Foundries need a floor-standing six-axis industrial arm that lifts hot castings and heavy cores from machine to machine. The work is too heavy and too hot for people. The machines stand all round the arm, so it has to turn a full circle. It works three shifts among dust, radiant heat and release spray.

The foundry runs its arms itself and repairs them with its own fitters, a hoist and hand tools. While an arm is down, its casting cell stands still. Any motor should therefore come out without taking a joint apart, and few kinds of spare should cover the whole arm. Arms are moved between cells by fork truck. A separate cabinet feeds and controls the arm.

The maker is a machine builder. All its large pieces share one large milling machine, and assembly is by hand with a hoist. It will build 1,000 arms a year.

| Need | Target or limit |
|---|---|
| Payload | 210 kg, its centre up to 240 mm beyond the tool face and 270 mm off its axis |
| Extra load on the forearm | 50 kg |
| Reach to the wrist centre | 2,696 mm |
| Speed, first three axes / wrist axes | at least 100°/s / 150°/s |
| Turn about the base | at least 360°, with a hard stop at each end |
| Repeatability | ±0.1 mm |
| Mass of the arm | at most 1,200 kg |
| Protection | IP65 |
| Supply | 400 V, three-phase |
| Tool face | ISO 9409-1-125 |
| Floor plate | eight M24 anchors, at (±368, ±282) and (±282, ±368) mm from the arm's vertical axis |
| Fork tines | 130 × 60 mm |
| Motor exchange | each motor, with no joint taken apart |

## Design

**1. What the load asks of each axis**

I set the shoulder 350 mm ahead of axis 1, the link arm at 1,150 mm and the forearm at 1,200 mm with a drop of 41 mm. With the link arm at its forward limit, 85° from upright, the reach is 350 + 1,150 × sin 85° + 1,201 = 2,696 mm.

There, with the wrist tilted so that the load's offset adds to the reach, the payload's centre lies 2.88 m ahead of axis 2: 210 × 9.81 × 2.88 = 5,930 N·m. The arm's own mass and the extra 50 kg bring this to about 10,400 N·m, an estimate. At the wrist the load's lever is √(455² + 270²) = 529 mm, which gives 1,090 N·m.

Each drive can hold its motor's torque at rest, times the ratio, times 0.85, or 0.81 on axis 6, whose drive passes through the most gears:

| Axis | Must hold, N·m | Can hold, N·m | Top speed, and motor speed |
|---|---|---|---|
| 1 | none, as it is vertical | 5,680 | 123°/s, 5,270 rpm |
| 2 | 4,800 after balancing | 5,900 | 115°/s, 5,120 rpm |
| 3 | 4,400 | 5,140 | 112°/s, 4,700 rpm |
| 4 | 1,090 | 1,400 | 179°/s, 6,560 rpm |
| 5 | 1,090 | 1,520 | 172°/s, 6,860 rpm |
| 6 | 560 | 950 | 219°/s, 5,690 rpm |

Three sizes of motor cover six axes: large on 1 and 2, medium on 3, small on 4 to 6. The foundry stocks three kinds of spare motor; the six reducers all differ. Each motor has a brake and a resolver. Every reducer is a bought cycloidal unit whose own pair of bearings carries the joint. Only axis 5 has a further bearing, on the far side of the neck.

**2. One link arm, on the right**

A fork with a link on each side would be stiffer, but it would shut in the elbow motor and stop the forearm folding through. A single link arm on the right bows outward past the forearm and leaves the left side free for motors 2 and 3.

Its waist is 252 × 210 mm with 10 mm walls. Taken as a square box, it sees 10,400 N·m / 653 cm³ = 16 MPa. Rounded corners raise that, but deflection governs, not strength.

**3. Relieving the shoulder**

Without help, motor 2 would have to hold 10,400 / (267 × 0.85) = 46 N·m. The large motor holds 26.

A coil spring could help. To pull 23 kN upright and 30 kN after 222 mm of stroke, however, it would have to be stretched by about a metre in all. A gas-loaded cylinder does it in the space between the column's tail and the link arm.

- Bore 56 and rod 38 give 1,329 mm², or 23 kN at 175 bar.
- Two 0.75 l accumulators bring a slow full stroke to about 224 bar, or 29.7 kN. On a lever of 197 mm that is 5.9 kN·m, which leaves 4.5 kN·m for the motor. The worst pose leaves an estimated 4.8.
- A bursting disc opens at 300 bar. The barrel's thinnest pressurised wall, 6.9 mm, then sees 30 × 56 / (2 × 6.9) = 122 MPa, in S355.

**4. A full turn with the cables in the middle**

A harness looped round the outside would catch spray and snag. I use a hollow reducer on axis 1 and bring twelve motor leads up a steel tube, through bushes of 83 mm bore. Motor 1 therefore stands 162 mm off centre and drives through gears of 23 and 85 teeth.

A fixed stop cannot allow 360°, because lug and buffer have width. Here a lug on the turning case drags a loose steel ring through 19° each way before its tongue meets a buffer. The axis works to ±185°. The drive's peak torque loads the buffer with 14,000 / 0.292 = 48 kN.

**5. Three drives into one wrist**

Three 120 mm motors don't fit side by side in a wrist joint of 198 mm bore. Motors 4 and 5 go behind the elbow, where they also balance the forearm. Between them only 44 mm is left, so motor 6 sits inside the forearm, on the back of the wrist. That costs access.

- **Connecting shafts.** They are 874 mm long and turn at up to 6,860 rpm. Tubes of 31.75 × 1.5 mm should whirl at about 9,100 rpm, to be tested. A solid bar of that diameter would whirl at 0.74 of that, inside the running range.
- **Coaxial drives.** Spur gears of 24 and 58 teeth bring both drives on to axis 4, round the shaft of motor 6.
- **Drive 6 past axis 5.** A bevel pair, a spur train and a second bevel pair carry it over a 100 mm offset. Two gears alone would be 100 mm across and run at 30 m/s. With an idler they are 32.5 mm and run at 9.7 m/s.

**6. Iron up to the elbow, aluminium beyond**

Base, column and link arm are ductile iron, for stiffness. The forearm, gear housing and swing housing are aluminium A356: iron would weigh 2.7 times as much, at the end of the lever. The neck is iron, because it is slender and carries all the wrist's torque.

**7. Dust, spray and oil**

Lip seals close the turning gaps, and O-rings, gaskets or flange sealant most fixed faces. Those of motors 3 to 5 and of the wrist on the forearm have no seal in the model yet, and need one. The resolver board sits in a cast box with a gasket and a membrane vent. The hollows of base and column are left open to drain, with two 10 mm weep holes in the column. From the column to the top of the forearm the harness runs in a 56 mm hose; beyond it the leads lie open, held by clips.

**Making**

- Large castings: sand cast with cores, which suits 1,000 a year and gives closed sections with 10 to 11 mm walls. A welded link arm would need long seams and straightening. On the large machine the base and link arm are milled mainly from two sides, the column from four and the forearm from five. At 1,000 a year it has at most 8.8 hours for each arm, day and night; the milling times must show whether that is enough.
- Wrist castings: sand cast, with the bearing seats that must line up bored in one holding.
- Shafts and pins: turned, and most of them ground. Spur gears: hobbed and case-hardened.
- Sheet covers: laser cut. The trailing stop: plasma cut from S355.
- Bought: motors, reducers, bevel pairs, bearings, seals, accumulators, plugs.

**Assembly and service**

1. Fit cable tube, buffers and trailing stop to the base. Bolt reducer 1 under the column, lower both, and screw them from below.
2. Fit motor 1. Hoist on the link arm with reducer 2, then fit motor 2.
3. Bolt on the forearm with reducer 3 and motor 3.
4. Build the wrist drive and neck on the bench, bolt them on with twelve M8 screws, then add the swing housing and tool flange.
5. Slide in motors 4 and 5 with their shafts. A hand hole shows the splines entering.
6. Pin on the balancer, lay the harness, fill with oil and set the zero marks.

Before any motor but the first comes out, whatever it holds must be secured, since the brake leaves with the motor. Slings will do for forearm and wrist, but not for the link arm: with the payload off, about 4.5 kN·m of weight faces the balancer's 5.9, and the arm can swing up. It is therefore set upright, and a loose pin of 24 × 160 mm in 42CrMo4, which comes with the arm as a tool, goes through a lug on its drum into a boss on the column. There the balancer's lever is only 16 mm, or 0.4 kN·m, and the pin holds the weight, which makes less than the 4.5 kN·m. At a radius of 225 mm even 4.5 kN·m is 20 kN, which shears the pin with 44 MPa. If someone starts the arm with the pin in, the drive's peak of 15 kN·m can add 67 kN. That makes 87 kN and 192 MPa, against about 430 at yield if quenched and tempered; the pin's bending across the 5 mm gap before the boss is still to be calculated.

**Check against the brief**

- Payload and 50 kg extra: holding torque suffices on every axis, by estimate; reducer life to be tested.
- Reach: met, 2,696 mm.
- Speed: met, 112°/s and 172°/s at the slowest axes, for a second or so at a time.
- Turn: met, 370°, with hard stops beyond.
- Repeatability: to be tested.
- Mass: met, 1,070 kg.
- IP65: not yet met, as the faces named in section 7 still need seals; then to be tested. It covers gears, motors and board box, not the draining hollows.
- Supply: met, 400 V motors.
- Radiant heat: not shown. The foundry must say how hot it gets; motor torque, balancer pressure, seals and open leads must then be worked out.
- Tool face and floor plate: met, M10 threads on a 125 mm circle round an 80 mm bore, and eight 25 mm holes at the places given.
- Fork tines: met, tunnels of 152 × 88 mm.
- Few kinds of spare: met for motors, with three; missed for reducers, with six. A shared one for axes 4 and 5 must be sought.
- Motor exchange: missed. Five motors come out with no joint taken apart, 4 and 5 with their shafts, which takes about 950 mm behind them. For motor 6 the wrist must come off. Before the design is released, the hand hole must grow to more than the motor's 270 × 120 mm, shaft included, with a way in for keys to its hub screw and its four flange screws, two of which lie on the far side; what this costs the forearm in stiffness has to be worked out. The model still has the smaller hand hole, without the way in for keys.

Weak spots that stay open: the wrist's spur gears run at 17 m/s and those of axis 1 at 19, fast for teeth that aren't ground, so noise must be tested, and the teeth ground if they are too loud. After a full-speed crash on axis 1, buffer and trailing stop are renewed; for the stop, the column must be unscrewed from below and lifted off the base with reducer 1. A stop in halves, renewable in place, must be designed before release. The link arm's pin fits in one pose only: if motor 2 fails in another, hoist and straps must hold the arm while the brake is let off in short steps, until the holes line up. More holes, for other poses, are needed too.

design.py (build123d, millimetres) builds the pieces and their assembly, and ends with product, the parts list, where each made piece names the folder of its shop programs. Its other words: bodies: what moves as one, the first standing still; joins: how the copies of a body hold; joints: a tree, each at 0 in the pose drawn; stops: copies that meet at the end of a range; loops: pins that close a linkage; couples: gears, screws, belts and cables; followers: pushed along until they touch; cables: drawn only; order: each copy with the way it comes from, and how far; show: about six seconds of the product at work; stands: false if it is held, hung or bolted down; mounted: what a wall, door or bench holds; pushed: stays until it is moved on; yearly: how many are made in a year; spec: the ratings, loads, sizes and flows of such a product; drives: what moves each axis; tools: tool points with their payload. Part 1 of 5:

FILE: design.py
"""Six-axis heavy-payload arm, foundry version: 210 kg at 2,696 mm."""

import math
from bisect import bisect
from collections import namedtuple
from functools import cache
from itertools import accumulate

from build123d import *


ADD, CUT, KEEP = Mode.ADD, Mode.SUBTRACT, Mode.INTERSECT

# ---- Axes. In every link's own frame x points forward, y to the robot's left and z up.
SHOULDER_X, SHOULDER_Z = 350, 675
LINK_LENGTH = 1150
ARM_LENGTH, ARM_DROP = 1200, -41
FLANGE_X = 215
BASE_HEADING = -90
POSE = {"A1": 64, "A2": -15.5, "A3": 7}
TRAVEL = {"A1": (-185, 185), "A2": (-50, 85), "A3": (-210, 65), "A4": (-350, 350), "A5": (-125, 125), "A6": (-350, 350)}

# ---- Base
FOOT, FOOT_CHAMFER, FOOT_PAD, FOOT_TOP, FOOT_INSET = 830, 90, 10, 28, 28
ANCHOR_D, ANCHOR_SPOT, ANCHOR_AT = 25, 48, (368, 282)  # eight M24 anchors
BASE_TOP, BASE_WALL, BASE_DECK = 232, 11, 30
BASE_PLANS = [(20, 372, 222, 402), (240, 205, 52, 378)]  # height, nose, corner x, corner y
BASE_ROOF = (229, 202)  # crown, eaves
PEDESTAL_D = 410
TUNNEL_Y, TUNNEL_Z, TUNNEL = 294, 138, (152, 88)  # for the tines of a fork lift
NICHE_W, NICHE_Z = 230, 102
BOX_W, BOX_TOP, BOX_X, BOX_LEAN = 300, 310, -410, 7  # connector box at the back
BOX_DECK, BOX_FRONT = 220, (-310, (-328, 266), -330)  # its front wall leans back from the stop of axis 1: x at the deck, (x, z) of the knee, x at the top
DRAIN_X, DRAIN_Z, SUMP_X = 226, 216, 58  # the oil of axis 1 runs out through the deck
PILOT = 5  # depth of the recesses that centre the main reducers

# ---- Column: rows are x, z0, z1, y0, y1, fullness right and left, height of the crown
RING_D, RING_TOP = 480, 358
COLUMN_WALL = 11
HULL = [(-503, 612, 646, -50, 14, 3, 2.5, 629), (-490, 578, 676, -80, 42, 4, 3, 626), (-450, 530, 694, -100, 80, 5, 3, 610), (-350, 458, 690, -118, 170, 6, 3.5, 565), (-240, 398, 686, -128, 226, 6, 4, 525),
        (-100, 366, 696, -132, 238, 6, 4, 500), (20, 362, 730, -126, 236, 5, 3.6, 490), (130, 364, 808, -104, 228, 4, 2.9, 490), (240, 380, 862, -76, 210, 3, 2.6, 520),
        (350, 428, 882, -56, 182, 2.5, 2.6, 590), (450, 492, 854, -46, 152, 2.5, 2.8, 655), (516, 564, 792, -40, 130, 2.5, 3, 676), (543, 620, 736, -34, 104, 2.5, 3, 678),
        (553, 660, 696, -26, 70, 2.5, 2.5, 678)]
DOME = [(RING_D, 392), (440, 438), (330, 474), (200, 486)]
SHOULDER_FACE, SHOULDER_MOTOR_Y = 20, 62
DISH_D, SWEEP_D = 296, 512
DECK_Z, MOTOR1_ANGLE = (446, 490), 150
WELL_NOTCH, WELL_NOTCH_AT = (84, 160), (-170, 684)  # the corner of motor 1 goes in through this notch in the rim
PIVOT_X, PIVOT_Z, PIVOT_FACE, PIVOT_D = -435, 628, -232, 124
TAIL_PAD, TAIL_PAD_Z = (50, 60), 700
OUTLET_X, OUTLET_Z, OUTLET_Y = -338, 522, -128
STOP_R, STOP_Y, STOP_ANGLES = 228, -92, (9, 41)  # buffers of axis 2
# With the link arm upright, a loose pin of 24 goes through a lug on its drum into a boss on the column, and locks axis 2 while motor 2 is out
LOCK_ANGLES, LOCK_Y, LOCK_AT, LOCK_D = (212, 228), (-105, -42), (225, 220), 25  # both blocks' sides; outer faces of lug and boss; radius and angle of the holes; their bore
BRACKET_ANGLE, BRACKET_R, BRACKET_Z = 260, 246, 378
WEEP_D, WEEP_R, WEEPS = 10, 240, ((-3, 391), (140, 402))  # water leaves the two lowest places of the hollow: angle and height

# ---- Link arm: rows are z, y0, y1, x0, x1, the outer face's share of the width, the flank's share of the depth
LINK_WALL = 10
LINK = [(-70, -350, -150, -262, 170, 0.86, 0.5), (0, -372, -138, -270, 203, 0.86, 0.5), (60, -386, -130, -250, 207, 0.85, 0.5), (120, -396, -130, -210, 198, 0.83, 0.5), (190, -403, -138, -183, 183, 0.8, 0.5),
        (390, -412, -168, -149, 149, 0.74, 0.5), (600, -410, -182, -129, 129, 0.72, 0.5), (790, -396, -186, -126, 126, 0.74, 0.5), (950, -375, -182, -137, 137, 0.8, 0.5),
        (1060, -356, -178, -153, 153, 0.87, 0.5), (1150, -335, -176, -159, 159, 0.9, 0.55)]
LINK_HEAD_R, LINK_HEAD_TIP, LINK_EDGE = 159, -282, 30
LINK_PADS = [(-400, 120, 240, (-392, 70, 162)), (-381, 850, 935, (-379, 0, 888))]  # flats for hose holders: y, from z, to z, and (y, x, z) of their row of holes
DRUM_D, DRUM_Y, DRUM_DISH = 402, (-215, -45), 18
PIN_X, FORK_R, FORK_Y, FORK_GAP = -202, 62, -265, 48
ARCH = [(-158, -44), (-120, -4), (-50, 46), (40, 70), (130, 58), (225, 12)]
INLET_X, INLET_Y, INLET_Z, INLET = 30, -305, 84, (170, 104)  # where the harness enters
LINK_LUGS = (-55, 140)
ELBOW_FACE, RECESS_D, RECESS_Y = -170, 244, -196
HOSE_D, HOSE_Y = 56, -268

# ---- Forearm: rows as the column's
ARM_WALL = 10
ARM_BACK, ARM_FRONT, WRIST_D, ARM_MOUTH = -198, 766, 234, 198
TUBE = [(-190, -60, 146, -66, 66, 4, 4, 40), (-100, -90, 160, -84, 68, 3.4, 4, 30), (0, -100, 166, -100, 70, 3, 4, 25), (130, -96, 146, -110, 80, 2.6, 3, 20), (240, -100, 120, -114, 98, 2.3, 2.4, 8),
        (400, -128, 92, -115, 112, 2.1, 2.1, -18), (580, -154, 80, -117, 117, 2, 2, -37), (752, -157, 75, -116, 116, 2, 2, -41)]
KEEL = [(-190, -202, 0, -64, 64, 4, 4, -100), (0, -193, 0, -64, 64, 3.6, 3.6, -100), (150, -182, 0, -63, 63, 3.2, 3.2, -95), (350, -166, 0, -60, 60, 2.8, 2.8, -90), (520, -155, 0, -54, 54, 2.5, 2.5, -85),
        (640, -145, 0, -46, 46, 2.3, 2.3, -80)]
ELBOW_D, ELBOW_SEAT, ELBOW_WEB, ELBOW_MOTOR_Y = 304, -122, (-40, -25), 78
ELBOW_STOP_R, ELBOW_STOP_Y, ELBOW_STOP_ANGLES = 208, (-160, -122), (-7, 26)
SHAFT_OFFSET = 82  # the two rear motors lie this far above and below axis 4
LOAD_PADS = [(ARM_BACK + 26, 178), (206, 160)]  # x and height of the pads for the extra load
HOLDER_X, HOLDER_Z, HOLDER_TURN = 300, 120, 50
HATCH_X, HATCH_Y, HATCH, HATCH_HOLE = 528, 122, (186, 126), (146, 90)  # hand hole for the plugs of motor 6
ELBOW_DRAIN_Y = -84
REAR_PLATE, CLIP_BOSS = (138, 358, 24), 24

# ---- Wrist, from the wrist centre: rows as the column's
GEAR_BACK, GEAR_FLOOR, GEAR_SPLIT, GEAR_FRONT, MOTOR6_X = ARM_FRONT - ARM_LENGTH, -400, -352, -313, -482
NECK_BACK, NECK_FLANGE, NECK_HALF, NECK_HEAD_D, NECK_RIM_D = -241, 20, 55, 110, 136
NECK = [(-226, -61, 61, -61, 61, 2.3, 2.3, 0), (-190, -54, 54, -55, 55, 2.7, 2.7, 0), (-150, -50, 50, -52, 52, 3, 3, 0), (-100, -47, 47, -50, 50, 3.2, 3.2, 0), (-50, -50, 50, -52, 52, 3.4, 3.4, 0), (-4, -52, 52, -53, 53, 3.6, 3.6, 0)]
CHEEK_IN, CHEEK_RIGHT, CHEEK_LEFT, SWING_FRONT = 57, -100, 112, 168
HAND_D, SWING_D = 176, 220
OVAL = [(-88, 0), (-80, 31), (-60, 58), (-32, 75), (0, 81), (34, 78), (70, 71), (105, 66), (135, 56), (156, 33), (165, 0)]  # outline of the side cover: x, half height
OVAL_CROWN = [(0, 0), (9, 1), (17, 6), (23, 15), (27, 28), (29, 44)]  # height, inset
CROSS_X = 100  # second cross shaft of axis 6
CROSS_BOSS_D, CROSS_BOSS_Y = 84, -49  # it closes the room round that shaft's cartridge
NECK_PLUG_X, NECK_PLUG_R, NECK_PLUG_ANGLES = -196, 56, (110, 250)  # they fill and drain the oil room of reducer 4
NECK_PAD, NECK_PAD_X, NECK_PAD_Y = (26, 44), -192, -60


# ---- Planes, each named after the way that it faces
def up(z=0, x=0, y=0):
    return Plane((x, y, z), x_dir=(1, 0, 0), z_dir=(0, 0, 1))


def down(z=0, x=0, y=0):
    return Plane((x, y, z), x_dir=(1, 0, 0), z_dir=(0, 0, -1))


def right(y=0, x=0, z=0):
    return Plane((x, y, z), x_dir=(1, 0, 0), z_dir=(0, -1, 0))


def left(y=0, x=0, z=0):
    return Plane((x, y, z), x_dir=(1, 0, 0), z_dir=(0, 1, 0))


def front(x=0, y=0, z=0):
    return Plane((x, y, z), x_dir=(0, 1, 0), z_dir=(1, 0, 0))


def back(x=0, y=0, z=0):
    return Plane((x, y, z), x_dir=(0, 1, 0), z_dir=(-1, 0, 0))


def polar(r, angle):
    return (r * math.cos(math.radians(angle)), r * math.sin(math.radians(angle)))


def circle(d, count, start=0):
    """Places at even steps on a pitch circle."""
    return [polar(d / 2, start + 360 * k / count) for k in range(count)]


def mirrored(points):
    return [(x, side * y) for x, y in points for side in (1, -1)]


# ---- Features, for use inside BuildPart
def turned(profile, at=Plane.XY, mode=ADD):
    """Revolves a profile of (diameter, height) about the plane's normal. An open profile is closed by a straight line between its ends."""
    with BuildSketch(Plane(at.origin, x_dir=at.x_dir, z_dir=-at.y_dir)) as half:
        Polygon(*dict.fromkeys((d / 2, z) for d, z in profile), align=None)
    return revolve(half.sketch, Axis(at.origin, at.z_dir), mode=mode)


def solid(profile):
    """Closes an outer profile along the axis."""
    return [(0, profile[0][1]), *profile, (0, profile[-1][1])]


def disc(d, z0, z1, at=Plane.XY, mode=ADD, bore=0):
    return turned([(bore, z0), (d, z0), (d, z1), (bore, z1)], at, mode)


def slab(w, h, z0, z1, at=Plane.XY, r=0, mode=ADD, centre=(0, 0), angle=0):
    """A rectangle with corners of radius r, from z0 to z1 above the plane."""
    with BuildSketch(at.offset(z0)) as outline:
        with Locations(Location((*centre, 0), angle)):
            RectangleRounded(w, h, r) if r else Rectangle(w, h)
    return extrude(outline.sketch, z1 - z0, dir=at.z_dir, mode=mode)


def prism(points, z0, z1, at=Plane.XY, r=0, mode=ADD, draft=0):
    with BuildSketch(at.offset(z0)) as outline:
        Polygon(*points, align=None)
        if r:
            fillet(outline.vertices(), r)
    return extrude(outline.sketch, z1 - z0, dir=at.z_dir, taper=draft, mode=mode)


def broken(profile, edge=0.5):
    """A closed turning profile whose square outside corners are chamfered."""
    points, out = [Vector(d / 2, z) for d, z in dict.fromkeys(profile)], []
    way = sum(a.cross(b).Z for a, b in zip(points, points[1:] + points[:1]))
    for before, here, after in zip(points[-1:] + points, points, points[1:] + points[:1]):
        a, b = before - here, after - here
        size = min(edge, 0.3 * a.length, 0.3 * b.length)
        sharp = here.X > 0 and abs(a.dot(b)) < 1e-6 and b.cross(a).Z * way > 0 and size >= 0.2
        out += [here + a.normalized() * size, here + b.normalized() * size] if sharp else [here]
    return [(round(2 * p.X, 3), round(p.Y, 3)) for p in out]


def stepped(start, *steps):
    """One side of a profile: from the height start, each (diameter, height) runs to that height."""
    heights = [start, *(z for _, z in steps)]
    return [point for (d, z), last in zip(steps, heights) for point in ((d, last), (d, z))]


def hollow(outer, inner):
    return outer + inner[::-1]


def hexagon(flats, z0, z1, at=Plane.XY, mode=ADD):
    return prism(circle(flats / math.cos(math.pi / 6), 6), z0, z1, at, mode=mode)


def keyway(d, key, z0, z1):
    """The groove of a hub with a bore of d, toward +x."""
    prism([(0, -key.w / 2), (d / 2 + key.hub, -key.w / 2), (d / 2 + key.hub, key.w / 2), (0, key.w / 2)], z0, z1, mode=CUT)


def key_seat(d, key, z):
    """The plane of the floor of a key's seat in a shaft along z, on its +x side."""
    return Plane((d / 2 - key.shaft, 0, z), x_dir=(0, 0, 1), z_dir=(1, 0, 0))


def key_shape(d, key, z, mode=ADD):
    with BuildSketch(key_seat(d, key, z)) as outline:
        SlotOverall(key.length, key.w)
    extrude(outline.sketch, key.h, mode=mode)


def drill(*groups):
    """Cuts groups of holes. Blind ones end in the drill's point."""
    for holes in groups:
        steps = [*([holes.sink] if holes.sink else []), (holes.d, holes.depth), *([(holes.core, holes.core_depth)] if holes.core else [])]
        side = [(d, -z) for d, z in stepped(-holes.clear, *steps)]
        with BuildPart(mode=Mode.PRIVATE) as tool:
            turned([(0, side[0][1]), *side, (0, side[-1][1] - 0.3 * side[-1][0] * holes.point)])
        add([place * tool.part for place in spots(holes)], mode=CUT)


def spots(holes):
    """The place of each screw or pin of a group."""
    return [holes.at.location * Pos(*p) for p in holes.points]


# ---- Sculpted bodies
def section(x, z0, z1, y0, y1, right_side, left_side, crown):
    """A smooth outline across x, highest where the mould parts (y = 0) and drafted from there. Fullness 2 is an ellipse, 6 nearly square."""
    edges, draft = [], math.tan(math.radians(1.5))
    for wide, power in ((y1, left_side), (y0, right_side)):
        fine = []
        for k in range(401):
            cos, sin = math.cos(k * math.pi / 400), math.sin(k * math.pi / 400) * (0 < k < 400)
            rise, half = sin ** (2 / power), z1 - crown if cos > 0 else crown - z0
            fine.append(Vector(x, wide * rise, crown + math.copysign((half - draft * abs(wide) * rise) * abs(cos) ** (2 / power), cos)))
        run = [0, *accumulate((b - a).length for a, b in zip(fine, fine[1:]))]
        marks = [(bisect(run, t := run[-1] * k / 14) - 1, t) for k in range(1, 14)]
        points = [fine[0], *(fine[i] + (fine[i + 1] - fine[i]) * ((t - run[i]) / (run[i + 1] - run[i])) for i, t in marks), fine[-1]]
        ways = [Vector(0, math.copysign(1, way * wide), -draft).normalized() * (run[-1] / 14) for way in (1, -1)]
        edges.append(Edge.make_spline(points, ways, parameters=list(range(15)), scale=False))
    return Wire(edges)


def link_section(z, y0, y1, x0, x1, face, flank):
    """The link arm's outline across z: a flat inner side, a flank, a long bevel and a crowned outer face. The mould parts at x = 0."""
    shares = [(0, 0), (0.3, 0.008), (0.62, 0.02), (0.88, 0.05), (0.99, 0.17), (1, flank - 0.14), (1, flank - 0.02), (0.98, flank + 0.07),
              (face + 0.05, 0.84), (face + 0.01, 0.92), (face - 0.06, 0.955), (0.5, 0.975), (0.25, 0.993), (0, 1)]
    knots = list(range(len(shares) - 2))
    return Wire([Edge.make_bspline([(x * u, y1 + (y0 - y1) * v, z) for u, v in shares], [0] * 3 + knots + knots[-1:] * 3, 3) for x in (x0, x1)])


def even(rows, count):
    """Rows at even steps, on curves that pass through the given ones and never overshoot them."""
    steps = [math.hypot(b[0] - a[0], max(abs(v - u) for u, v in zip(a[1:5], b[1:5]))) for a, b in zip(rows, rows[1:])]
    rates = [[(v - u) / h for u, v in zip(a, b)] for a, b, h in zip(rows, rows[1:], steps)]
    slopes = [rates[0], *([2 * p * q / (p + q) if p * q > 0 else 0 for p, q in zip(a, b)] for a, b in zip(rates, rates[1:])), rates[-1]]
    for i in range(count):
        s, k = i * sum(steps) / (count - 1), 0
        while k < len(steps) - 1 and s > steps[k]:
            s, k = s - steps[k], k + 1
        t, h = s / steps[k], steps[k]
        yield [(1 + 2 * t) * (1 - t) ** 2 * a + t * (1 - t) ** 2 * h * p + t * t * (3 - 2 * t) * b + t * t * (t - 1) * h * q for a, b, p, q in zip(rows[k], rows[k + 1], slopes[k], slopes[k + 1])]


def sculpted(rows, count, wall=0, outline=section):
    """A smooth solid through the rows, or with a wall the room inside it."""
    if wall:
        near = [(rows[max(k - 1, 0)], rows[min(k + 1, len(rows) - 1)]) for k in range(len(rows))]
        rows = [(r[0], *(r[i] + wall * math.hypot(1, (b[i] - a[i]) / (b[0] - a[0])) * (1 if i % 2 else -1) for i in range(1, 5)), *r[5:]) for r, (a, b) in zip(rows, near)]
    return Solid.make_loft([outline(*row) for row in even(rows, count)])


def oval(points, y, grow=0):
    """A closed curve through (x, half height), symmetric about z = 0, moved outward by grow."""
    loop = [Vector(x, y, h) for x, h in points] + [Vector(x, y, -h) for x, h in points[-2:0:-1]]
    ways = [(loop[(k + 1) % len(loop)] - loop[k - 1]).normalized() for k in range(len(loop))]
    return Wire([Edge.make_spline([p + Vector(-w.Z, 0, w.X) * grow for p, w in zip(loop, ways)], periodic=True, parameters=list(range(len(loop) + 1)))])


def newest(part):
    """The edges that the last feature made, from back to front."""
    return sorted(part.edges(Select.LAST), key=lambda edge: tuple(edge.center()))


def blend(part, shape, radius):
    """Adds a shape and rounds the edges along which it meets the part."""
    before = part.part
    add(shape)
    fillet(new_edges(before, shape, combined=part.part), radius)


# ---- Holes and screws
PITCH = {4: 0.7, 5: 0.8, 6: 1, 8: 1.25, 10: 1.5, 12: 1.75, 16: 2}
THREAD_DEPTH = 1.0825  # of an inside thread, on the diameter, in pitches
CLEARANCE = {4: 4.5, 5: 5.5, 6: 6.6, 8: 9, 10: 11, 12: 13.5, 16: 17.5}
HEAD = {4: (7, 3), 5: (8.5, 4), 6: (10, 5), 8: (13, 6), 10: (16, 8), 12: (18, 10), 16: (24, 14)}  # ISO 4762: head, key
Holes = namedtuple("Holes", "at points d depth sink point clear reamed core core_depth pitch", defaults=(None, 0, 0, False, 0, 0, 0))


def tapped(at, points, size, depth, pitch=None, **more):
    pitch = pitch or PITCH[size]
    return Holes(at, points, size, depth, point=1, core=round(size - pitch + 0.01, 1), core_depth=depth + math.ceil(2 * pitch), pitch=pitch, **more)


def dowelled(at, points, d, depth):
    return Holes(at, points, d, depth, point=1, reamed=True, core=d - 0.2, core_depth=depth + 0.5)


class Bolts(namedtuple("Bolts", "at points size length grip")):
    """Socket screws whose heads bear on a plane and which clamp a thickness of grip."""

    def passes(self, sink=0, clear=0):
        return Holes(self.at.offset(sink), self.points, CLEARANCE[self.size], sink + self.grip, (round(HEAD[self.size][0] + 1.6), sink) if sink else None, clear=clear)

    def taps(self):
        return tapped(self.at.offset(-self.grip), self.points, self.size, self.length - self.grip + max(2, math.ceil(1.5 * PITCH[self.size])))


def around(d, angles):
    """Places on a pitch circle, at these angles to both sides of the top and of the bottom."""
    return sorted({polar(d / 2, end + side * angle) for end in (90, 270) for angle in angles for side in (1, -1)})


def square(x, y=None):
    return mirrored([(x, y or x), (-x, y or x)])


# ---- Drives. Motor flanges to IEC 60072, keys to DIN 6885.
Key = namedtuple("Key", "w h length shaft hub")
KEY5, KEY8 = Key(5, 5, 16, 3, 2.3), Key(8, 5, 16, 3, 2.3)
Plug = namedtuple("Plug", "thread pitch d length up")  # up: its axis above the motor's side
PLUGS = {"Heavy": Plug(40, 1.5, 46, 80, 27), "Motor": Plug(23, 1, 27, 52, 17), "Resolver": Plug(17, 1, 21, 46, 14)}  # no plug fits a socket of another kind
Motor = namedtuple("Motor", "side length plate spigot pitch_circle screw shaft reach key sockets")  # sockets: kind and place, for power and for the resolver
LARGE = Motor(186, 240, 18, 180, 215, 12, 38, 58, Key(10, 8, 45, 5, 3.3), (("Heavy", -20), ("Resolver", 24)))
MEDIUM = Motor(155, 260, 15, 130, 165, 10, 32, 58, Key(10, 8, 40, 5, 3.3), (("Heavy", -20), ("Resolver", 24)))
SMALL = Motor(120, 220, 12, 110, 130, 8, 24, 50, Key(8, 7, 28, 4, 3.3), (("Motor", 17), ("Resolver", -17)))
SPIGOT, SOCKET_BACK, SOCKET_THREAD = 4, 88, 12
# A reducer stands on its carrier's face: height, carrier, its wider head, bore, outside of the case, (section, width) of the bearings, width of the seal, pilot (diameter, height of its O-ring)
Reducer = namedtuple("Reducer", "height carrier head bore case bearing seal pilot")
REDUCERS = {1: Reducer(172, 330, (380, 30), 130, [36, (RING_D, RING_TOP - BASE_TOP), (410, 156)], (20, 20), 10, (410, 140)),
            2: Reducer(165, 262, None, 60, [14, (392, SHOULDER_FACE - DRUM_Y[1]), (322, 85), (310, 148)], (15, 18), 9, (322, 75)),
            3: Reducer(128, 196, (236, 20), 34, [23, (ELBOW_D, ELBOW_SEAT - ELBOW_FACE), (244, 66), (236, 112)], (12, 14), 8, (244, 57)),
            4: Reducer(86, 146, (186, 32), 58, [35, (WRIST_D - 2, NECK_BACK - GEAR_FRONT), (176, 86)], (9, 10), 7, (176, 79)),
            5: Reducer(85, NECK_RIM_D, None, 37, [6, (164, 37), (170, CHEEK_LEFT - NECK_HALF), (SWING_D, 81), (170, 84)], (9, 12), 7, (170, 47)),
            6: Reducer(58, 112, (132, 8), 17, [10, (HAND_D - 2, 30), (138, 56)], (8, 8), 6, (138, 40))}
RATIOS = {1: 69.5, 2: 267, 3: 252, 4: 91, 5: 99, 6: 156}
FACE_RINGS = {1: (150, 3), 2: (100, 3), 3: (100, 3), 4: (100, 3), 5: (126, 2)}  # O-rings in the carriers' faces: bore, cord
CAP_RING, MOTOR_RING, SQUEEZED = (176, 2), (100, 3), 0.78
CRANKS, ECCENTRIC, PLANET_W = 3, 2.4, 15
SUNS = {1: 126, 2: 50, 3: 28}
END_WALLS = {2: 25, 5: 37}  # these cases are closed by a wall that steadies the input shaft, with this bore
WALL_HOLE, OIL_WAYS = 18, circle(274, 12)  # holes in those walls; through these the gears of axis 2 share the oil in the drum
CARRIER6_X, CAP_Y = SWING_FRONT + 30, NECK_HALF + 81
CARRIER6_SPIGOT = (56, 3)
Gear = namedtuple("Gear", "module teeth")
CENTRE_GEAR, PINION1, WHEEL, PINION = Gear(3, 85), Gear(3, 23), Gear(2, 58), Gear(2, 24)
CROSS_GEAR, IDLER = Gear(1.25, 26), Gear(1.25, 54)  # with an idler between them the cross gears are small: 9.7 m/s at the top speed of axis 6
BACKLASH = 0.12
TIGHT, SLIP, PLAY = 0.02, 0.02, 0.12  # on a shaft that is pressed in; off a keyed one that slides in; off a spigot
# The small bearings are C3, and tight on one ring only, which leaves them 0.002 to 0.02 of clearance. The other ring slides, and each shaft floats between two shoulders
JOURNAL, PINION_JOURNAL, HUB_BORE = 15.006, 15.011, 14.99  # 15 k5; 15 m5 under the heavier load of the wrist's pinions; the bore of a gear on a journal
SLIDING, END_PLAY = 0.01, 0.1  # the play of a sliding ring, and that of a shaft along its axis
MITRE5, MITRE6 = Gear(3, 26), Gear(2, 20)
MOTOR1_R = CENTRE_GEAR.module * (CENTRE_GEAR.teeth + PINION1.teeth) / 2
CENTRE_GEAR_Z, PINION1_Z = (414, 438), (50, 78)
END_PLATE, END_PLATE_Z = (44, 7), LARGE.reach + 1  # it clamps pinion 1 against the shoulder of its motor's shaft
PINION_SCREW = Bolts(up(END_PLATE_Z + END_PLATE[1]), [(0, 0)], 12, 30, END_PLATE[1] + 1)
WHEEL_X = {4: (-374, -356), 5: (-396, -378)}
TUBE_BEARING_X, MITRE5_BACK, MITRE6_BACK = -80, 70, 37
CARTRIDGE_D, CARTRIDGE_SPIGOT, CARTRIDGE_H, CARTRIDGE_IN = 70, 46, 20, 18
CROSS_GEAR_Y = (75, 89, 101)  # hub, teeth from, teeth to
POCKET_D, POCKET_Y, SUPPORT_Y = 90, -78, -65
IDLER_AT, IDLER_FOOT, IDLER_HUB = right(POCKET_Y, CROSS_X / 2), (25.4, 74, 8), 42  # the idler's bracket stands on the pocket's floor
COLLAR_D, SHIM = 19.05, 1  # the collars of the cross shafts and of that bracket bear on inner rings only
IDLER_Z = [IDLER_FOOT[2] + SHIM + z for z in (0, 9, 9 + SHIM, 18 + SHIM)]  # above the floor: the ends of its two bearings
TRUNNION_SEAL = (CARTRIDGE_D, 90, 7)  # it closes the room of the cross gears on the right of axis 5
GASKET = 1
SHAFT_TUBE, SHAFT_ENDS = (31.75, 1.5), (-146, 728)  # the connecting shafts are tubes: they whirl at 9,100 rpm, and their motors turn at 6,900
SHAFT_SEAM, SHAFT_END_LENGTH = 68, 88
# Involute splines, case-hardened. A shaft's rear one is shrunk into its coupling. The front one takes up misalignment and growth, under 5.5 MPa at most;
# it floats in a sleeve whose grease is shut in by a web and an O-ring
SPLINE, SPLINE_NOSE, SPLINE_LENGTH, SPLINE_RUN_OUT, SPLINE_PLAY = Gear(1, 18), (11, 6), 30, 15, 0.06
SPLINE_RING, SPLINE_RING_Z, SPLINE_LAND, SPLINE_LAND_Z = (18, 2), 50, (21.8, 62), SPLINE_LENGTH + SPLINE_RUN_OUT
PINION_SPLINE, PINION_SPLINE_LENGTH, RUN_OUT = Gear(0.8, 16), 16, 12
PINION_END = -468
CABLE_TUBE_D, CABLE_TUBE_BORE, CABLE_TUBE_Z = 101.6, 88.9, (BASE_TOP - BASE_DECK - 2, 498)
BUSH_BORE, BUSH_RIM, BUSH_DEPTH = 83, 9, 16  # a rounded bush lines each of its mouths
BEARINGS = {"6002": (15, 32, 9), "6802": (15, 24, 5), "6807": (35, 47, 7), "6907": (35, 55, 10), "6814": (70, 90, 10), "6824": (120, 150, 16)}
LEAD, RING_LEAD, LEAD_ANGLE = 1, 2.5, 30  # lead-in of a seat, and of one that an O-ring enters: its depth, and its angle to the axis

# ---- Counterbalancer, along x from its pivot: 175 bar with the link arm upright, 250 at the end of a quick stroke of 222
BORE, ROD_D, BARREL_D, BARREL_THREAD, FINE = 56, 38, 76.2, 76, 1.5
EYE_D, EYE_W, EYE_NECK, EYE_DRAFT = 124, 58, 76, 1.5  # the eye and the socket for the barrel are one casting
SOCKET_D, SOCKET_X, SOCKET_FLOOR = 88, (59, 66, 112), 81  # where its cone starts and ends, and its mouth
# The barrel is screwed home in the head. In the eye it is turned, half a turn at most, until the accumulators stand upright; the lock nut then holds it, at 600 N m and 50 kN
REAR_THREAD, REAR_THREAD_END, LOCK_NUT, NUT_SLOT = (75, 2), 130, (98, 13), (8, 3.5)  # DIN 981 KM15
BARREL_X, HEAD_X, GLAND_FRONT, BELLOWS_END, ROD_END_THREAD = (84, 378), (342, 412), 455, 507, 28
BARREL_FLATS, ROD_FLATS = (70, 138, 162), (32, 12)  # for spanners: across, and where or how wide
HEAD_D, EAR_W, EAR_TILT, EAR_AT, PORT_X = 108, 48, 28, (352, 74), 386
EAR = [(HEAD_X[0] + 2, 40), (HEAD_X[0] + 2, 59), (364, 96.6), (404, 96.6), (408, 40)]
PISTON_W, PISTON_THREAD, PISTON_FROM_PIN, ROD_END_REACH = 40, 30, 494, 70
GLAND_IN, GLAND_BORE = 396, 64
PISTON_D, PISTON_SEAL, GUIDE_RING, GUIDE_FROM_END = BORE - 0.4, (45, BORE, 4.2), (53, BORE, 5.6), 3  # the piston runs on two guide rings; groove for its seal to ISO 7425-1
WIPER, ROD_SEAL, SEAL_GROOVE = (ROD_D, 46, 5), (ROD_D, 48, 8), (GLAND_IN + 5, GLAND_IN + 14)  # the rod seal's groove is to ISO 5597
SEAL_LIP = ROD_D + 3  # the bore of the wall that closes the groove on the oil side; the seal is folded to go in
FOLDS, FOLD_D, FOLD_WALL = 9, (100, 58), 6  # the bellows' folds are 380 long when pulled flat, and span 275 at the end of the stroke; their wall is measured radially

# ---- Where the units sit, each in the frame of its link
SHOULDER = right(0, SHOULDER_X, SHOULDER_Z)
ELBOW = right(0, 0, LINK_LENGTH)
AXIS4 = front(0, 0, ARM_DROP)
PIVOT = right(PIVOT_FACE, PIVOT_X, PIVOT_Z)
OUTLET = right(OUTLET_Y, OUTLET_X, OUTLET_Z)
INLET_AT = down(INLET_Z, INLET_X, INLET_Y)
PIN_AT = right(-336, PIN_X)
PANEL_AT = Plane((BOX_X + 114 * math.tan(math.radians(BOX_LEAN)), 0, FOOT_TOP + 114), x_dir=(0, -1, 0), z_dir=(-polar(1, BOX_LEAN)[0], 0, polar(1, BOX_LEAN)[1]))
LABEL_AT = Plane((339.5, 0, 68), x_dir=(0, 1, 0), z_dir=(polar(1, 37)[0], 0, polar(1, 37)[1]))
BRACKET_AT = Plane((*polar(BRACKET_R, BRACKET_ANGLE), BRACKET_Z), x_dir=(*polar(1, BRACKET_ANGLE + 90), 0), z_dir=(*polar(1, BRACKET_ANGLE), 0))
HOLDER_AT = Plane((HOLDER_X, 0, HOLDER_Z), x_dir=(*polar(1, HOLDER_TURN - 90), 0), z_dir=(0, 0, 1))
HATCH_AT = left(HATCH_Y, HATCH_X, ARM_DROP)
SEATS = {1: up(BASE_TOP), 2: right(SHOULDER_FACE, SHOULDER_X, SHOULDER_Z), 3: left(ELBOW_FACE), 4: back(NECK_BACK), 5: left(NECK_HALF), 6: back(CARRIER6_X)}
MOTORS = {1: (LARGE, Plane((*polar(MOTOR1_R, MOTOR1_ANGLE), DECK_Z[1]), x_dir=(*polar(1, MOTOR1_ANGLE), 0), z_dir=(0, 0, -1))),
          2: (LARGE, Plane((SHOULDER_X, SHOULDER_MOTOR_Y, SHOULDER_Z), x_dir=(0, 0, 1), z_dir=(0, -1, 0))),
          3: (MEDIUM, Plane((0, ELBOW_MOTOR_Y, 0), x_dir=(-1, 0, 0), z_dir=(0, -1, 0))),
          4: (SMALL, Plane((ARM_BACK, 0, ARM_DROP + SHAFT_OFFSET), x_dir=(0, 0, -1), z_dir=(1, 0, 0))),
          5: (SMALL, Plane((ARM_BACK, 0, ARM_DROP - SHAFT_OFFSET), x_dir=(0, 0, -1), z_dir=(1, 0, 0))),
          6: (SMALL, Plane((ARM_LENGTH + MOTOR6_X, 0, ARM_DROP), x_dir=(0, 0, -1), z_dir=(1, 0, 0)))}


def motor_face(axis):
    """The face that a motor is bolted to, looking at the motor."""
    return MOTORS[axis][1].reverse()


def motor_bolts(axis):
    motor = MOTORS[axis][0]
    return Bolts(motor_face(axis).offset(motor.plate), circle(motor.pitch_circle, 4, 45), motor.screw, {12: 35, 10: 35, 8: 25}[motor.screw], motor.plate)


HUBS, HUB_SCREW, HUB_SCREW_Z = {1: 56, 2: 58, 3: 45, 4: 44, 6: 40}, 6, 30  # each motor's hub slides on over the key, and a set screw opposite holds it
HUB_GAPS = {2: 8, 3: 8, 4: 6, 6: 10}  # between the motor's flange and the hub


def hub_tap(axis, z):
    return tapped(back(-HUBS[axis] / 2, 0, z), [(0, 0)], HUB_SCREW, (HUBS[axis] - MOTORS[axis][0].shaft) / 2 + 2)


HUB_TAPS = {1: hub_tap(1, HUB_SCREW_Z), 2: hub_tap(2, SHOULDER_FACE - SHOULDER_MOTOR_Y + HUB_SCREW_Z), 3: hub_tap(3, ELBOW_MOTOR_Y - ELBOW_FACE - HUB_SCREW_Z),
            **{axis: hub_tap(axis, HUB_SCREW_Z - HUB_GAPS[axis]) for axis in (4, 6)}}
SLEEVE_D, SLEEVE_BORE, SLEEVE_SCREW_Z = 30, 22, 70  # the splined sleeve on each pinion shaft
SLEEVE_Z = (4, 24, 60, 62, 81)  # where its funnel, its plain bore, its large spline, its web and its small spline end
SLEEVE_TAP = tapped(back(-SLEEVE_D / 2, 0, SLEEVE_SCREW_Z), [(0, 0)], HUB_SCREW, 10)


def buffer_seats(at, r, angles, y):
    """The two flats of a horn, each looking away from the other."""
    point = lambda u, v, w=0: at.from_local_coords((u, v, w))
    return [Plane(point(*polar(r, angle), -y), x_dir=point(*polar(1, angle)) - at.origin, z_dir=point(*polar(1, angle + turn)) - at.origin) for angle, turn in zip(angles, (-90, 90))]


BUFFER = (44, 36, 25)
SHOULDER_BUFFERS = buffer_seats(SHOULDER, STOP_R + 2, STOP_ANGLES, STOP_Y + 22)
ELBOW_BUFFERS = buffer_seats(right(), ELBOW_STOP_R, ELBOW_STOP_ANGLES, ELBOW_STOP_Y[0] + 19)

# ---- The panel with the sealed box behind it, and the hose fittings but for the hose bracket
THIN, THICK, HEAVY = 3.04, 4.76, 7.94
PANEL, PANEL_WINDOW = (264, 202), (228, 164)
TUB, TUB_DEPTH, TUB_WALL, TUB_FLOOR, TUB_FLANGE, TUB_DRAFT = (224, 160), 56, 4, 6, 6, 1.5
ENTRIES, ENTRY = {"Power": (-84, 0), "Resolver": (81, 0)}, (48, 140, 14)  # split cable entry frames, for the cut-out of a 24 B housing
POWER_AT, POWER_CUT, POWER_HOLES = (-84, 0), (36, 112), (16, 65)  # housing for an insert of size 24 B
DATA_AT, DATA_D, EARTH_AT = (-32, 45), 25, (-32, -45)
VENT_AT, VENT_D, SEAL_WASHER = (-32, 0), 12, 1  # the box breathes through a membrane, and each screw through the panel has a bonded seal under its head
BOARD_AT, BOARD, BOARD_HOLES, STANDOFF = (48, 0), (110, 140), (50, 65), 12
RESOLVER_SOCKETS, DATA_SOCKET = [(x, y) for y in (-45, -5, 35) for x in (22, 44)], (-40, -45)
BRACKET_W, BRACKET_REACH, BRACKET_TOP, BRACKET_DROP, HOLDER_R = 80, 180, 26, 16, 124
# Clips for the leads: feet, bore, height. The harness twists between the base's clip and the column's two; the others hold the leads before their plugs
CLIPS = {"Base": ([down(BASE_TOP - BASE_DECK - 2, -105)], 78, 100), "Column": ([up(DECK_Z[1] - 4, -68, -66).rotated((0, 0, 19))], 46, 114), "Deck": ([up(DECK_Z[1] - 4, 30, 84).rotated((0, 0, 80))], 29, 130),
         "Elbow": ([Plane((230, 104, -50), x_dir=(-1, 0, -0.6), z_dir=(0, 1, 0))], 22, 70),
         "Arm": ([Plane((130, 86, 104), x_dir=(-1, 0, 0), z_dir=(0, 1, 0)), Plane((ARM_BACK + REAR_PLATE[2] / 2, REAR_PLATE[0] / 2, 50), x_dir=(-1, 0, -0.7), z_dir=(0, 1, 0))], 25, 46)}
CLIP_TAPS = {name: [tapped(at, [(0, 0)], 8, 12) for at in feet] for name, (feet, _, _) in CLIPS.items()}
HOLDER_UP, HOLDER_HOLES = 50, [(41, 0), (-41, 0)]
BRACKET_HOLDER = BRACKET_AT.location * Plane((0, BRACKET_TOP, HOLDER_R), x_dir=(1, 0, 0), z_dir=(0, 1, 0)).location * Rot(0, 0, 100)

# ---- Stop of axis 1. A heel under the ring's lug drags the trailing stop along, so that the axis can pass 180 degrees; at 186 its tongue meets a buffer on a cast abutment.
# The drive's 14 kN m press the heel with 58 kN and the buffer with 48 kN, and stress the steel and iron to 130 MPa at most. A crash at full speed crushes the buffer and bends the tongue; both are then renewed.
LUG_R, LUG_W, LUG_ROOT, LUG_Z = 322, 40, 64, (272, 304)  # part of reducer 1's case, which its maker makes to order
HEEL_R, HEEL_ANGLE = (220, 259), 13  # the tongue lies at this angle to the heel when they touch
TRAIL_Z, TRAIL_THICK, TRAIL_D, TRAIL_TRAVEL = BASE_TOP + PILOT, 25.4, (383, 424), 19
TONGUE_ROOT, TONGUE_TIP = (254, 72), (310, 50)  # reach and width
STOP_BUFFER, STOP_BUFFER_R, STOP_BUFFER_Z = (52, 46, 45), 292, 246
ABUTMENT_W, ABUTMENT_THICK = 60, 50
ABUTMENT = [(-70, -37), (-20, -101), (ABUTMENT_THICK, -31), (ABUTMENT_THICK, 23), (0, 23), (0, BOX_DECK - STOP_BUFFER_Z), (-70, BOX_DECK - STOP_BUFFER_Z)]  # behind and above the buffer's seat
COVER_X, COVER_W, TAB_W, TAB_TOP = (-362, -290), 260, 60, 356  # the plate over the stop


def stop_seat(side):
    """The face of an abutment, looking at the tongue."""
    angle = 180 - side * TRAIL_TRAVEL
    along, across = Vector(polar(1, angle)), Vector(polar(1, angle + side * 90))
    return Plane(along * STOP_BUFFER_R - across * (TONGUE_TIP[1] / 2 + STOP_BUFFER[2]) + Vector(0, 0, STOP_BUFFER_Z), x_dir=along, z_dir=across)


STOP_SEATS = [stop_seat(side) for side in (-1, 1)]

# ---- Mastering. On each axis a cartridge holds a sprung pin just clear of the next link. The zeroing probe pushes the pin on to that link, and feels it drop into a notch where the axis stands at zero.
GAUGE_REACH, GAUGE_BORE, NOTCH_D = 16, 6, 4  # from a cartridge's seat to the notched face
EAR_GAP, GAUGE_ROOM = 3, 32  # between the next link and the ear that holds a cartridge; round the probe


def radial(at, r, angle, height):
    """A plane that looks away from another plane's normal."""
    point = lambda u, v, w=0: at.from_local_coords((u, v, w))
    return Plane(point(*polar(r, angle), height), x_dir=at.z_dir, z_dir=point(*polar(1, angle)) - at.origin)


GAUGE_SEATS = {1: back(-RING_D / 2 - GAUGE_REACH, 0, 342), 2: radial(SHOULDER, 200 + GAUGE_REACH, sum(STOP_ANGLES) / 2, 70), 3: radial(ELBOW, ELBOW_D / 2 + GAUGE_REACH, -98, 136),
               4: down(-REDUCERS[4].head[0] / 2 - GAUGE_REACH, -260), 5: left(51 + GAUGE_REACH, -126), 6: left((HAND_D - 6) / 2 + GAUGE_REACH, FLANGE_X - 5 - GAUGE_ROOM / 2)}  # this one and its probe stay behind the spigot of the tool flange
GAUGE_TAPS = {axis: tapped(at, [(0, 0)], 12, GAUGE_REACH, 1) for axis, at in GAUGE_SEATS.items()}
NOTCH_SHIFTS = {2: Pos(-SHOULDER_X, 0, -SHOULDER_Z), 3: Pos(0, 0, -LINK_LENGTH)}  # into the frame of the next link
NOTCHES = {axis: Holes(Plane(NOTCH_SHIFTS.get(axis, Location()) * at.offset(-GAUGE_REACH).location), [(0, 0)], NOTCH_D, 1, point=1, clear=1) for axis, at in GAUGE_SEATS.items()}

# ---- Bolt groups, each in the frame of the link that they are on
SPOT = 2  # depth of the spot faces in cast skin, under heads and sealing rings
BASE_BOLTS = Bolts(down(BASE_TOP - BASE_DECK), circle(290, 12, 15), 16, 55, BASE_DECK)
RING_BOLTS = Bolts(down(RING_TOP - 40), circle(446, 18, 10), 16, 65, 40)
SHOULDER_BOLTS = Bolts(left(SHOULDER_FACE + 25, SHOULDER_X, SHOULDER_Z), [polar(112, 90 * k + a) for k in range(4) for a in (-22, 0, 22)], 16, 50, 25)
DRUM_BOLTS = Bolts(left(DRUM_Y[1] + 35), circle(362, 24, 7.5), 12, 55, 35)
ELBOW_BOLTS = Bolts(right(RECESS_Y + SPOT, 0, LINK_LENGTH), circle(206, 24, 7.5), 10, 40, ELBOW_FACE - RECESS_Y - SPOT)
ARM_BOLTS = Bolts(right(ELBOW_SEAT - 25), circle(274, 24, 7.5), 10, 45, 25)
WRIST_BOLTS = Bolts(front(NECK_BACK - 35), around(214, (18, 40, 62)), 8, 180, NECK_BACK - 35 - GEAR_BACK)
GEAR_BOLTS = Bolts(WRIST_BOLTS.at, circle(214, 2), 8, 90, NECK_BACK - 35 - GEAR_SPLIT)
NECK_BOLTS = Bolts(front(NECK_BACK + NECK_FLANGE), circle(158, 12, 15), 8, 35, NECK_FLANGE)
CARRIER5_BOLTS = Bolts(left(NECK_HALF + 74), circle(112, 12, 15), 10, 90, 74)
CAP_BOLTS = Bolts(left(CAP_Y + 8), circle(196, 12, 15), 8, 50, CAP_Y + 8 - CHEEK_LEFT)
HAND_BOLTS = Bolts(front(SWING_FRONT + 11), around(157, (0, 22, 44)), 8, 25, 11)
FLANGE_BOLTS = Bolts(front(CARRIER6_X + 8.5), circle(100, 12, 15), 8, 20, 8.5)
TRUNNION_BOLTS = Bolts(right(-NECK_HALF - CARTRIDGE_H), circle(58, 4, 45), 5, 30, CARTRIDGE_H)
CARTRIDGE_BOLTS = Bolts(right(-NECK_HALF - CARTRIDGE_H, CROSS_X), circle(58, 4), 5, 30, CARTRIDGE_H)
OVAL_BOLTS = Bolts(right(CHEEK_RIGHT - GASKET - 8), mirrored([(-60, 38), (0, 68), (68, 59), (137, 44.5)]), 5, 20, 8 + GASKET)
IDLER_BOLTS, IDLER_SINK = Bolts(IDLER_AT.offset(3), mirrored([(0, 30)]), 5, 12, 3), IDLER_FOOT[2] - 3
PIN_BOLTS = Bolts(PIN_AT.offset(6), circle(50, 3), 6, 16, 6)
PIVOT_BOLTS = Bolts(PIVOT.offset(72), [(0, -16), (0, 0), (0, 16)], 8, 35, 22)
GLAND_BOLTS = Bolts(front(HEAD_X[1] + 20), circle(86, 8, 22.5), 8, 35, 20)
PANEL_BOLTS = Bolts(PANEL_AT.offset(TUB_FLANGE + GASKET + THIN), square(122, 91) + mirrored([(0, 91)]) + circle(244, 2), 6, 20, TUB_FLANGE + GASKET + THIN)
ENTRY_BOLTS = Bolts(down(-TUB_DEPTH - ENTRY[2]), [(x + u, v) for x, _ in ENTRIES.values() for u, v in square(*POWER_HOLES)], 4, 20, ENTRY[2])
STOP_BOLTS = [Bolts(at.reverse().offset(ABUTMENT_THICK), [(0, 0)], 10, 65, ABUTMENT_THICK) for at in STOP_SEATS]
STOP_COVER_BOLTS = Bolts(up(BOX_TOP + HEAVY), mirrored([(-346, 110)]), 8, 20, HEAVY)
HATCH_BOLTS = Bolts(HATCH_AT.offset(GASKET + THICK), square(83, 54) + mirrored([(0, 54)]), 6, 20, GASKET + THICK)
OUTLET_BOLTS = Bolts(OUTLET.offset(6), square(31), 6, 16, 6)
INLET_BOLTS = Bolts(INLET_AT.offset(6 + THIN), square(31), 6, 20, 6 + THIN)
BRACKET_BOLTS = Bolts(BRACKET_AT.offset(THICK), [(20, -2), (-20, -2)], 8, 16, THICK)
HOLDER_BOLTS = Bolts(HOLDER_AT.offset(10), HOLDER_HOLES, 8, 20, 10)
CLAMP_BOLTS = Bolts(Plane(BRACKET_HOLDER).offset(10), HOLDER_HOLES, 8, 25, 10 + THICK)
CLOCKING = {1: [(0, 145)], 2: [(-69, 69)], 3: [(0, 80)], 4: circle(158, 2), 5: circle(112, 2), 6: [(50, 0)]}  # dowels in the carriers; in the wrist they share the torque with the screws
DOWELS = {axis: (10, 24) if axis < 5 else (8, 16) for axis in CLOCKING}
STOP_COVER_DOWELS = mirrored([(-346, 80)])
GEAR_DOWELS, WRIST_DOWELS, IDLER_DOWELS = circle(214, 2, 14), circle(214, 2, -14), mirrored([(0, 19)])
# Two dowels between its screws clock each reducer's case, and with it the mastering marks, and share the torque: the link's face, their places, their size
CASE_DOWELS = {axis: (at, circle(2 * math.hypot(*bolts.points[0]), 2, angle), size) for axis, at, bolts, angle, size in (
    (1, down(RING_TOP), RING_BOLTS, 40, (10, 24)), (2, left(DRUM_Y[1]), DRUM_BOLTS, 0, (10, 24)), (3, right(ELBOW_SEAT), ARM_BOLTS, 0, (10, 24)),
    (4, front(GEAR_FRONT), WRIST_BOLTS, -14, (8, 20)), (5, left(CHEEK_LEFT), CAP_BOLTS, 0, (10, 24)), (6, front(SWING_FRONT), HAND_BOLTS, 0, (8, 16)))}
CASE_PINS = {axis: dowelled(at, points, d, length / 2 + 1) for axis, (at, points, (d, length)) in CASE_DOWELS.items()}
WRIST_PINS = dowelled(AXIS4.offset(ARM_FRONT), WRIST_DOWELS, 8, 11)  # and two more the wrist on the forearm

# ---- Holes that take something else than a screw
PLUG, PLUG_PITCH = 16, 1.5  # oil plugs to DIN 908
COLUMN_PLUGS = tapped(up(DECK_Z[1] - 4), [(26, 126), (-150, -56)], PLUG, 16, PLUG_PITCH, sink=(23, SPOT))._replace(core_depth=DECK_Z[1] - DECK_Z[0] + 8)
LINK_PLUGS = tapped(right(DRUM_Y[0] + DRUM_DISH), [(-62, -112), (110, -10)], PLUG, 18, PLUG_PITCH, sink=(23, SPOT))
ELBOW_PLUG = tapped(right(RECESS_Y, 0, LINK_LENGTH), [(0, 0)], PLUG, ELBOW_FACE - RECESS_Y + 4, PLUG_PITCH, sink=(23, SPOT))
GEAR_PLUG = tapped(Plane((*polar(WRIST_D / 2, 193), -376), z_dir=(*polar(1, 193), 0)), [(0, 0)], 10, 12, 1, sink=(15, 1.5))._replace(core_depth=26)
CAP_PLUG = tapped(up(CAP_Y + 30), [(0, 0)], 10, 16, 1, sink=(15, 3.5))  # fills and drains axis 5
# Each room of axis 6 has a plug above and one below: the pocket of the cross gears, and the room of the second mitre pair and the reducer
POCKET_PLUGS = [tapped(at, [(0, 0)], 10, 17, 1, sink=(15, 5.5), clear=2)._replace(core_depth=36) for at in (down(-78, 40, -88), up(78, 40, -88))]
HAND_PLUGS = [tapped(at, [(0, 0)], 10, 22, 1, sink=(15, 10), clear=10)._replace(core_depth=42) for at in (down(-64, 114), up(64, 114))]
KEY_PLUG = tapped(back(-SMALL.side / 2, 0, MOTOR6_X + HUB_SCREW_Z), [(0, 0)], 10, 12, 1, sink=(15, 1.5))._replace(core_depth=41)  # a key reaches the hub screw of motor 6 through it
GLANDS = tapped(up(THICK), mirrored([(-48, 17)]), 20, THICK + 3, 1.5)


def drain(at, depth, threaded=18):
    """The hole for a taper plug to DIN 906, which needs no spot face."""
    return tapped(at, [(0, 0)], PLUG, threaded, PLUG_PITCH, clear=3)._replace(core_depth=depth)


BASE_DRAIN, SUMP = drain(front(DRAIN_X, 0, DRAIN_Z), DRAIN_X - SUMP_X), Holes(up(BASE_TOP), [(SUMP_X, 0)], 8, BASE_TOP - DRAIN_Z, point=1)
ELBOW_DRAINS = [drain(radial(right(), ELBOW_D / 2, angle, -ELBOW_DRAIN_Y), 36) for angle in (90, 270)]  # with the forearm level, one fills and vents axis 3 and the other drains it
NECK_DRAINS = [drain(radial(front(), NECK_PLUG_R, angle, NECK_PLUG_X), 25, 22) for angle in NECK_PLUG_ANGLES]
HEAD_DRAINS = [drain(radial(front(), NECK_HEAD_D / 2, angle, 0), 16, 15) for angle in (90, 270)]  # these fill and drain the mitre gears in the neck's head
GEAR_DRAIN = drain(radial(up(), WRIST_D / 2 - 1, 241, -368), 24)

WEEP_HOLES = [Holes(Plane((*polar(WEEP_R, angle), z), z_dir=(*polar(1, angle), -1)).offset(34), [(0, 0)], WEEP_D, 38, point=1) for angle, z in WEEPS]


# ---- The castings as they leave the mould: each is a skin less a room
def base_hood(wall):
    """The flared body of the base, or the room inside it."""
    with BuildPart() as hood:
        for z, nose, x, y in BASE_PLANS:
            with BuildSketch(up(z)):
                with BuildLine():
                    a, b, tip = x - 1.2 * wall, y - wall, nose - 1.3 * wall
                    ThreePointArc((a, -b), (tip, 0), (a, b))
                    Line((a, b), (-a, b))
                    ThreePointArc((-a, b), (-tip, 0), (-a, -b))
                    Line((-a, -b), (a, -b))
                make_face()
        loft(ruled=True)
        crown, eaves = (z - wall for z in BASE_ROOF)
        with BuildSketch(front()):
            with BuildLine():
                ThreePointArc((-FOOT / 2, eaves), (0, crown), (FOOT / 2, eaves))
                Polyline((FOOT / 2, eaves), (FOOT / 2, 0), (-FOOT / 2, 0), (-FOOT / 2, eaves))
            make_face()
        extrude(amount=FOOT / 2, both=True, mode=KEEP)
        fillet([e for e in hood.edges() if e.center().Z > 40], 22 - wall)
    return hood.part


def connector_box(wall):
    """The box on the back of the base, or the room inside it."""
    x = lambda z: BOX_X + wall + (z - FOOT_TOP) * math.tan(math.radians(BOX_LEAN))
    (low, knee, high), deck, top = BOX_FRONT, BOX_DECK - wall, BOX_TOP - 2 * wall
    with BuildPart() as box:
        prism([(x(20), 20), (-150, 20), (-150, deck), (low - wall, deck), (knee[0] - wall, knee[1]), (high - wall, top), (x(top), top)], wall - BOX_W / 2, BOX_W / 2 - wall, right())
        fillet([e for e in box.edges() if e.center().X < high - 15 and e.center().Z > 40], 15 - wall)
    return box.part


def abutments(mode=ADD):
    """The two blocks behind the buffers of axis 1. Each grows out of the box's corner, with a haunch inside."""
    for at in STOP_SEATS:
        prism(ABUTMENT, -ABUTMENT_W / 2, ABUTMENT_W / 2, Plane(at.origin, x_dir=-at.z_dir, z_dir=Vector(0, 0, 1).cross(at.z_dir)), mode=mode)


def niche(wall):
    """The recess in the front of the base, round a boss that carries the oil drain."""
    with BuildPart() as recess:
        slab(NICHE_W + 2 * wall, 300, 100, FOOT / 2, front(0, 0, NICHE_Z - wall + 150), 34 + wall)
        disc(PEDESTAL_D - 2 * wall, 0, 450, mode=CUT)
        if not wall:
            disc(110, 0, BASE_TOP - 8, up(0, PEDESTAL_D / 2 - 28), CUT)
    return recess.part


@cache
def base_skin():
    edge, short, inset = FOOT / 2, FOOT / 2 - FOOT_CHAMFER, FOOT / 2 - FOOT_INSET
    corner = [(edge, 228), (edge, short), (short, edge), (228, edge), (190, edge - 7)]
    quarters = [(1, 1, 1), (-1, 1, -1), (-1, -1, 1), (1, -1, -1)]
    with BuildPart() as base:
        prism([(i * x, j * y) for i, j, way in quarters for x, y in ([(inset, 180)] * (i > 0) + corner[i < 0:])[::way]], FOOT_PAD, FOOT_TOP, r=30, draft=2)
        fillet(base.edges().group_by(Axis.Z)[-1], 5)
        for i, j, _ in quarters:
            prism([(i * x, j * y) for x, y in [(edge - 2, 234), (edge - 2, short - 1), (short - 1, edge - 2), (234, edge - 2), (234, 330), (330, 234)]], 0, FOOT_PAD, r=20)
        blend(base, base_hood(0), 3)
        add(niche(0), mode=CUT)
        fillet([e for e in newest(base) if math.hypot(e.center().X, e.center().Y) > PEDESTAL_D / 2 + 10 and e.geom_type not in (GeomType.LINE, GeomType.CIRCLE)], 8)
        disc(PEDESTAL_D + 1, 96, BASE_TOP + PILOT)
        disc(36, -30, 0, BASE_DRAIN.at)
        add(connector_box(0))
        slab(150, 56, -14, 0, LABEL_AT, 8)
        abutments()
    return base.part


@cache
def base_room():
    with BuildPart() as room:
        add(base_hood(BASE_WALL))
        extrude(room.faces().sort_by(Axis.Z)[0], 21)
        add(niche(BASE_WALL), mode=CUT)
        for side in (1, -1):
            slab(TUNNEL[0] + 60, TUNNEL[1] + 80, -FOOT / 2, FOOT / 2, front(0, side * (TUNNEL_Y + 30 - BASE_WALL), TUNNEL_Z + 40 - BASE_WALL), 30, CUT)
        add(connector_box(BASE_WALL))
        disc(PEDESTAL_D + 6, -2, BASE_TOP, mode=CUT)
        abutments(CUT)
        turned(solid([(PEDESTAL_D - 20, -1), (PEDESTAL_D - 24, BASE_TOP - BASE_DECK - 22), (PEDESTAL_D - 70, BASE_TOP - BASE_DECK - 2)]))
        slab(150, 130, -300, -150, front(0, 0, 95), 40)
        slab(*PANEL_WINDOW, -30, 1, PANEL_AT, 10)
        for side in (1, -1):
            slab(*TUNNEL, -FOOT / 2, FOOT / 2, front(0, side * TUNNEL_Y, TUNNEL_Z), 20)
    return room.part


def horn(r0, r1, angles, y0, y1, at):
    """A block between two radii that ends in a flat for a buffer at each of two angles."""
    low, high = angles
    with BuildPart() as block:
        with BuildSketch(at.offset(-y1)):
            with BuildLine():
                rim = CenterArc((0, 0), r1, low, high - low)
                root = CenterArc((0, 0), r0, low, high - low)
                Line(rim @ 0, root @ 0)
                Line(rim @ 1, root @ 1)
            make_face()
        extrude(amount=y1 - y0)
        fillet(block.edges().filter_by(Axis.Y), 3)
    return block.part
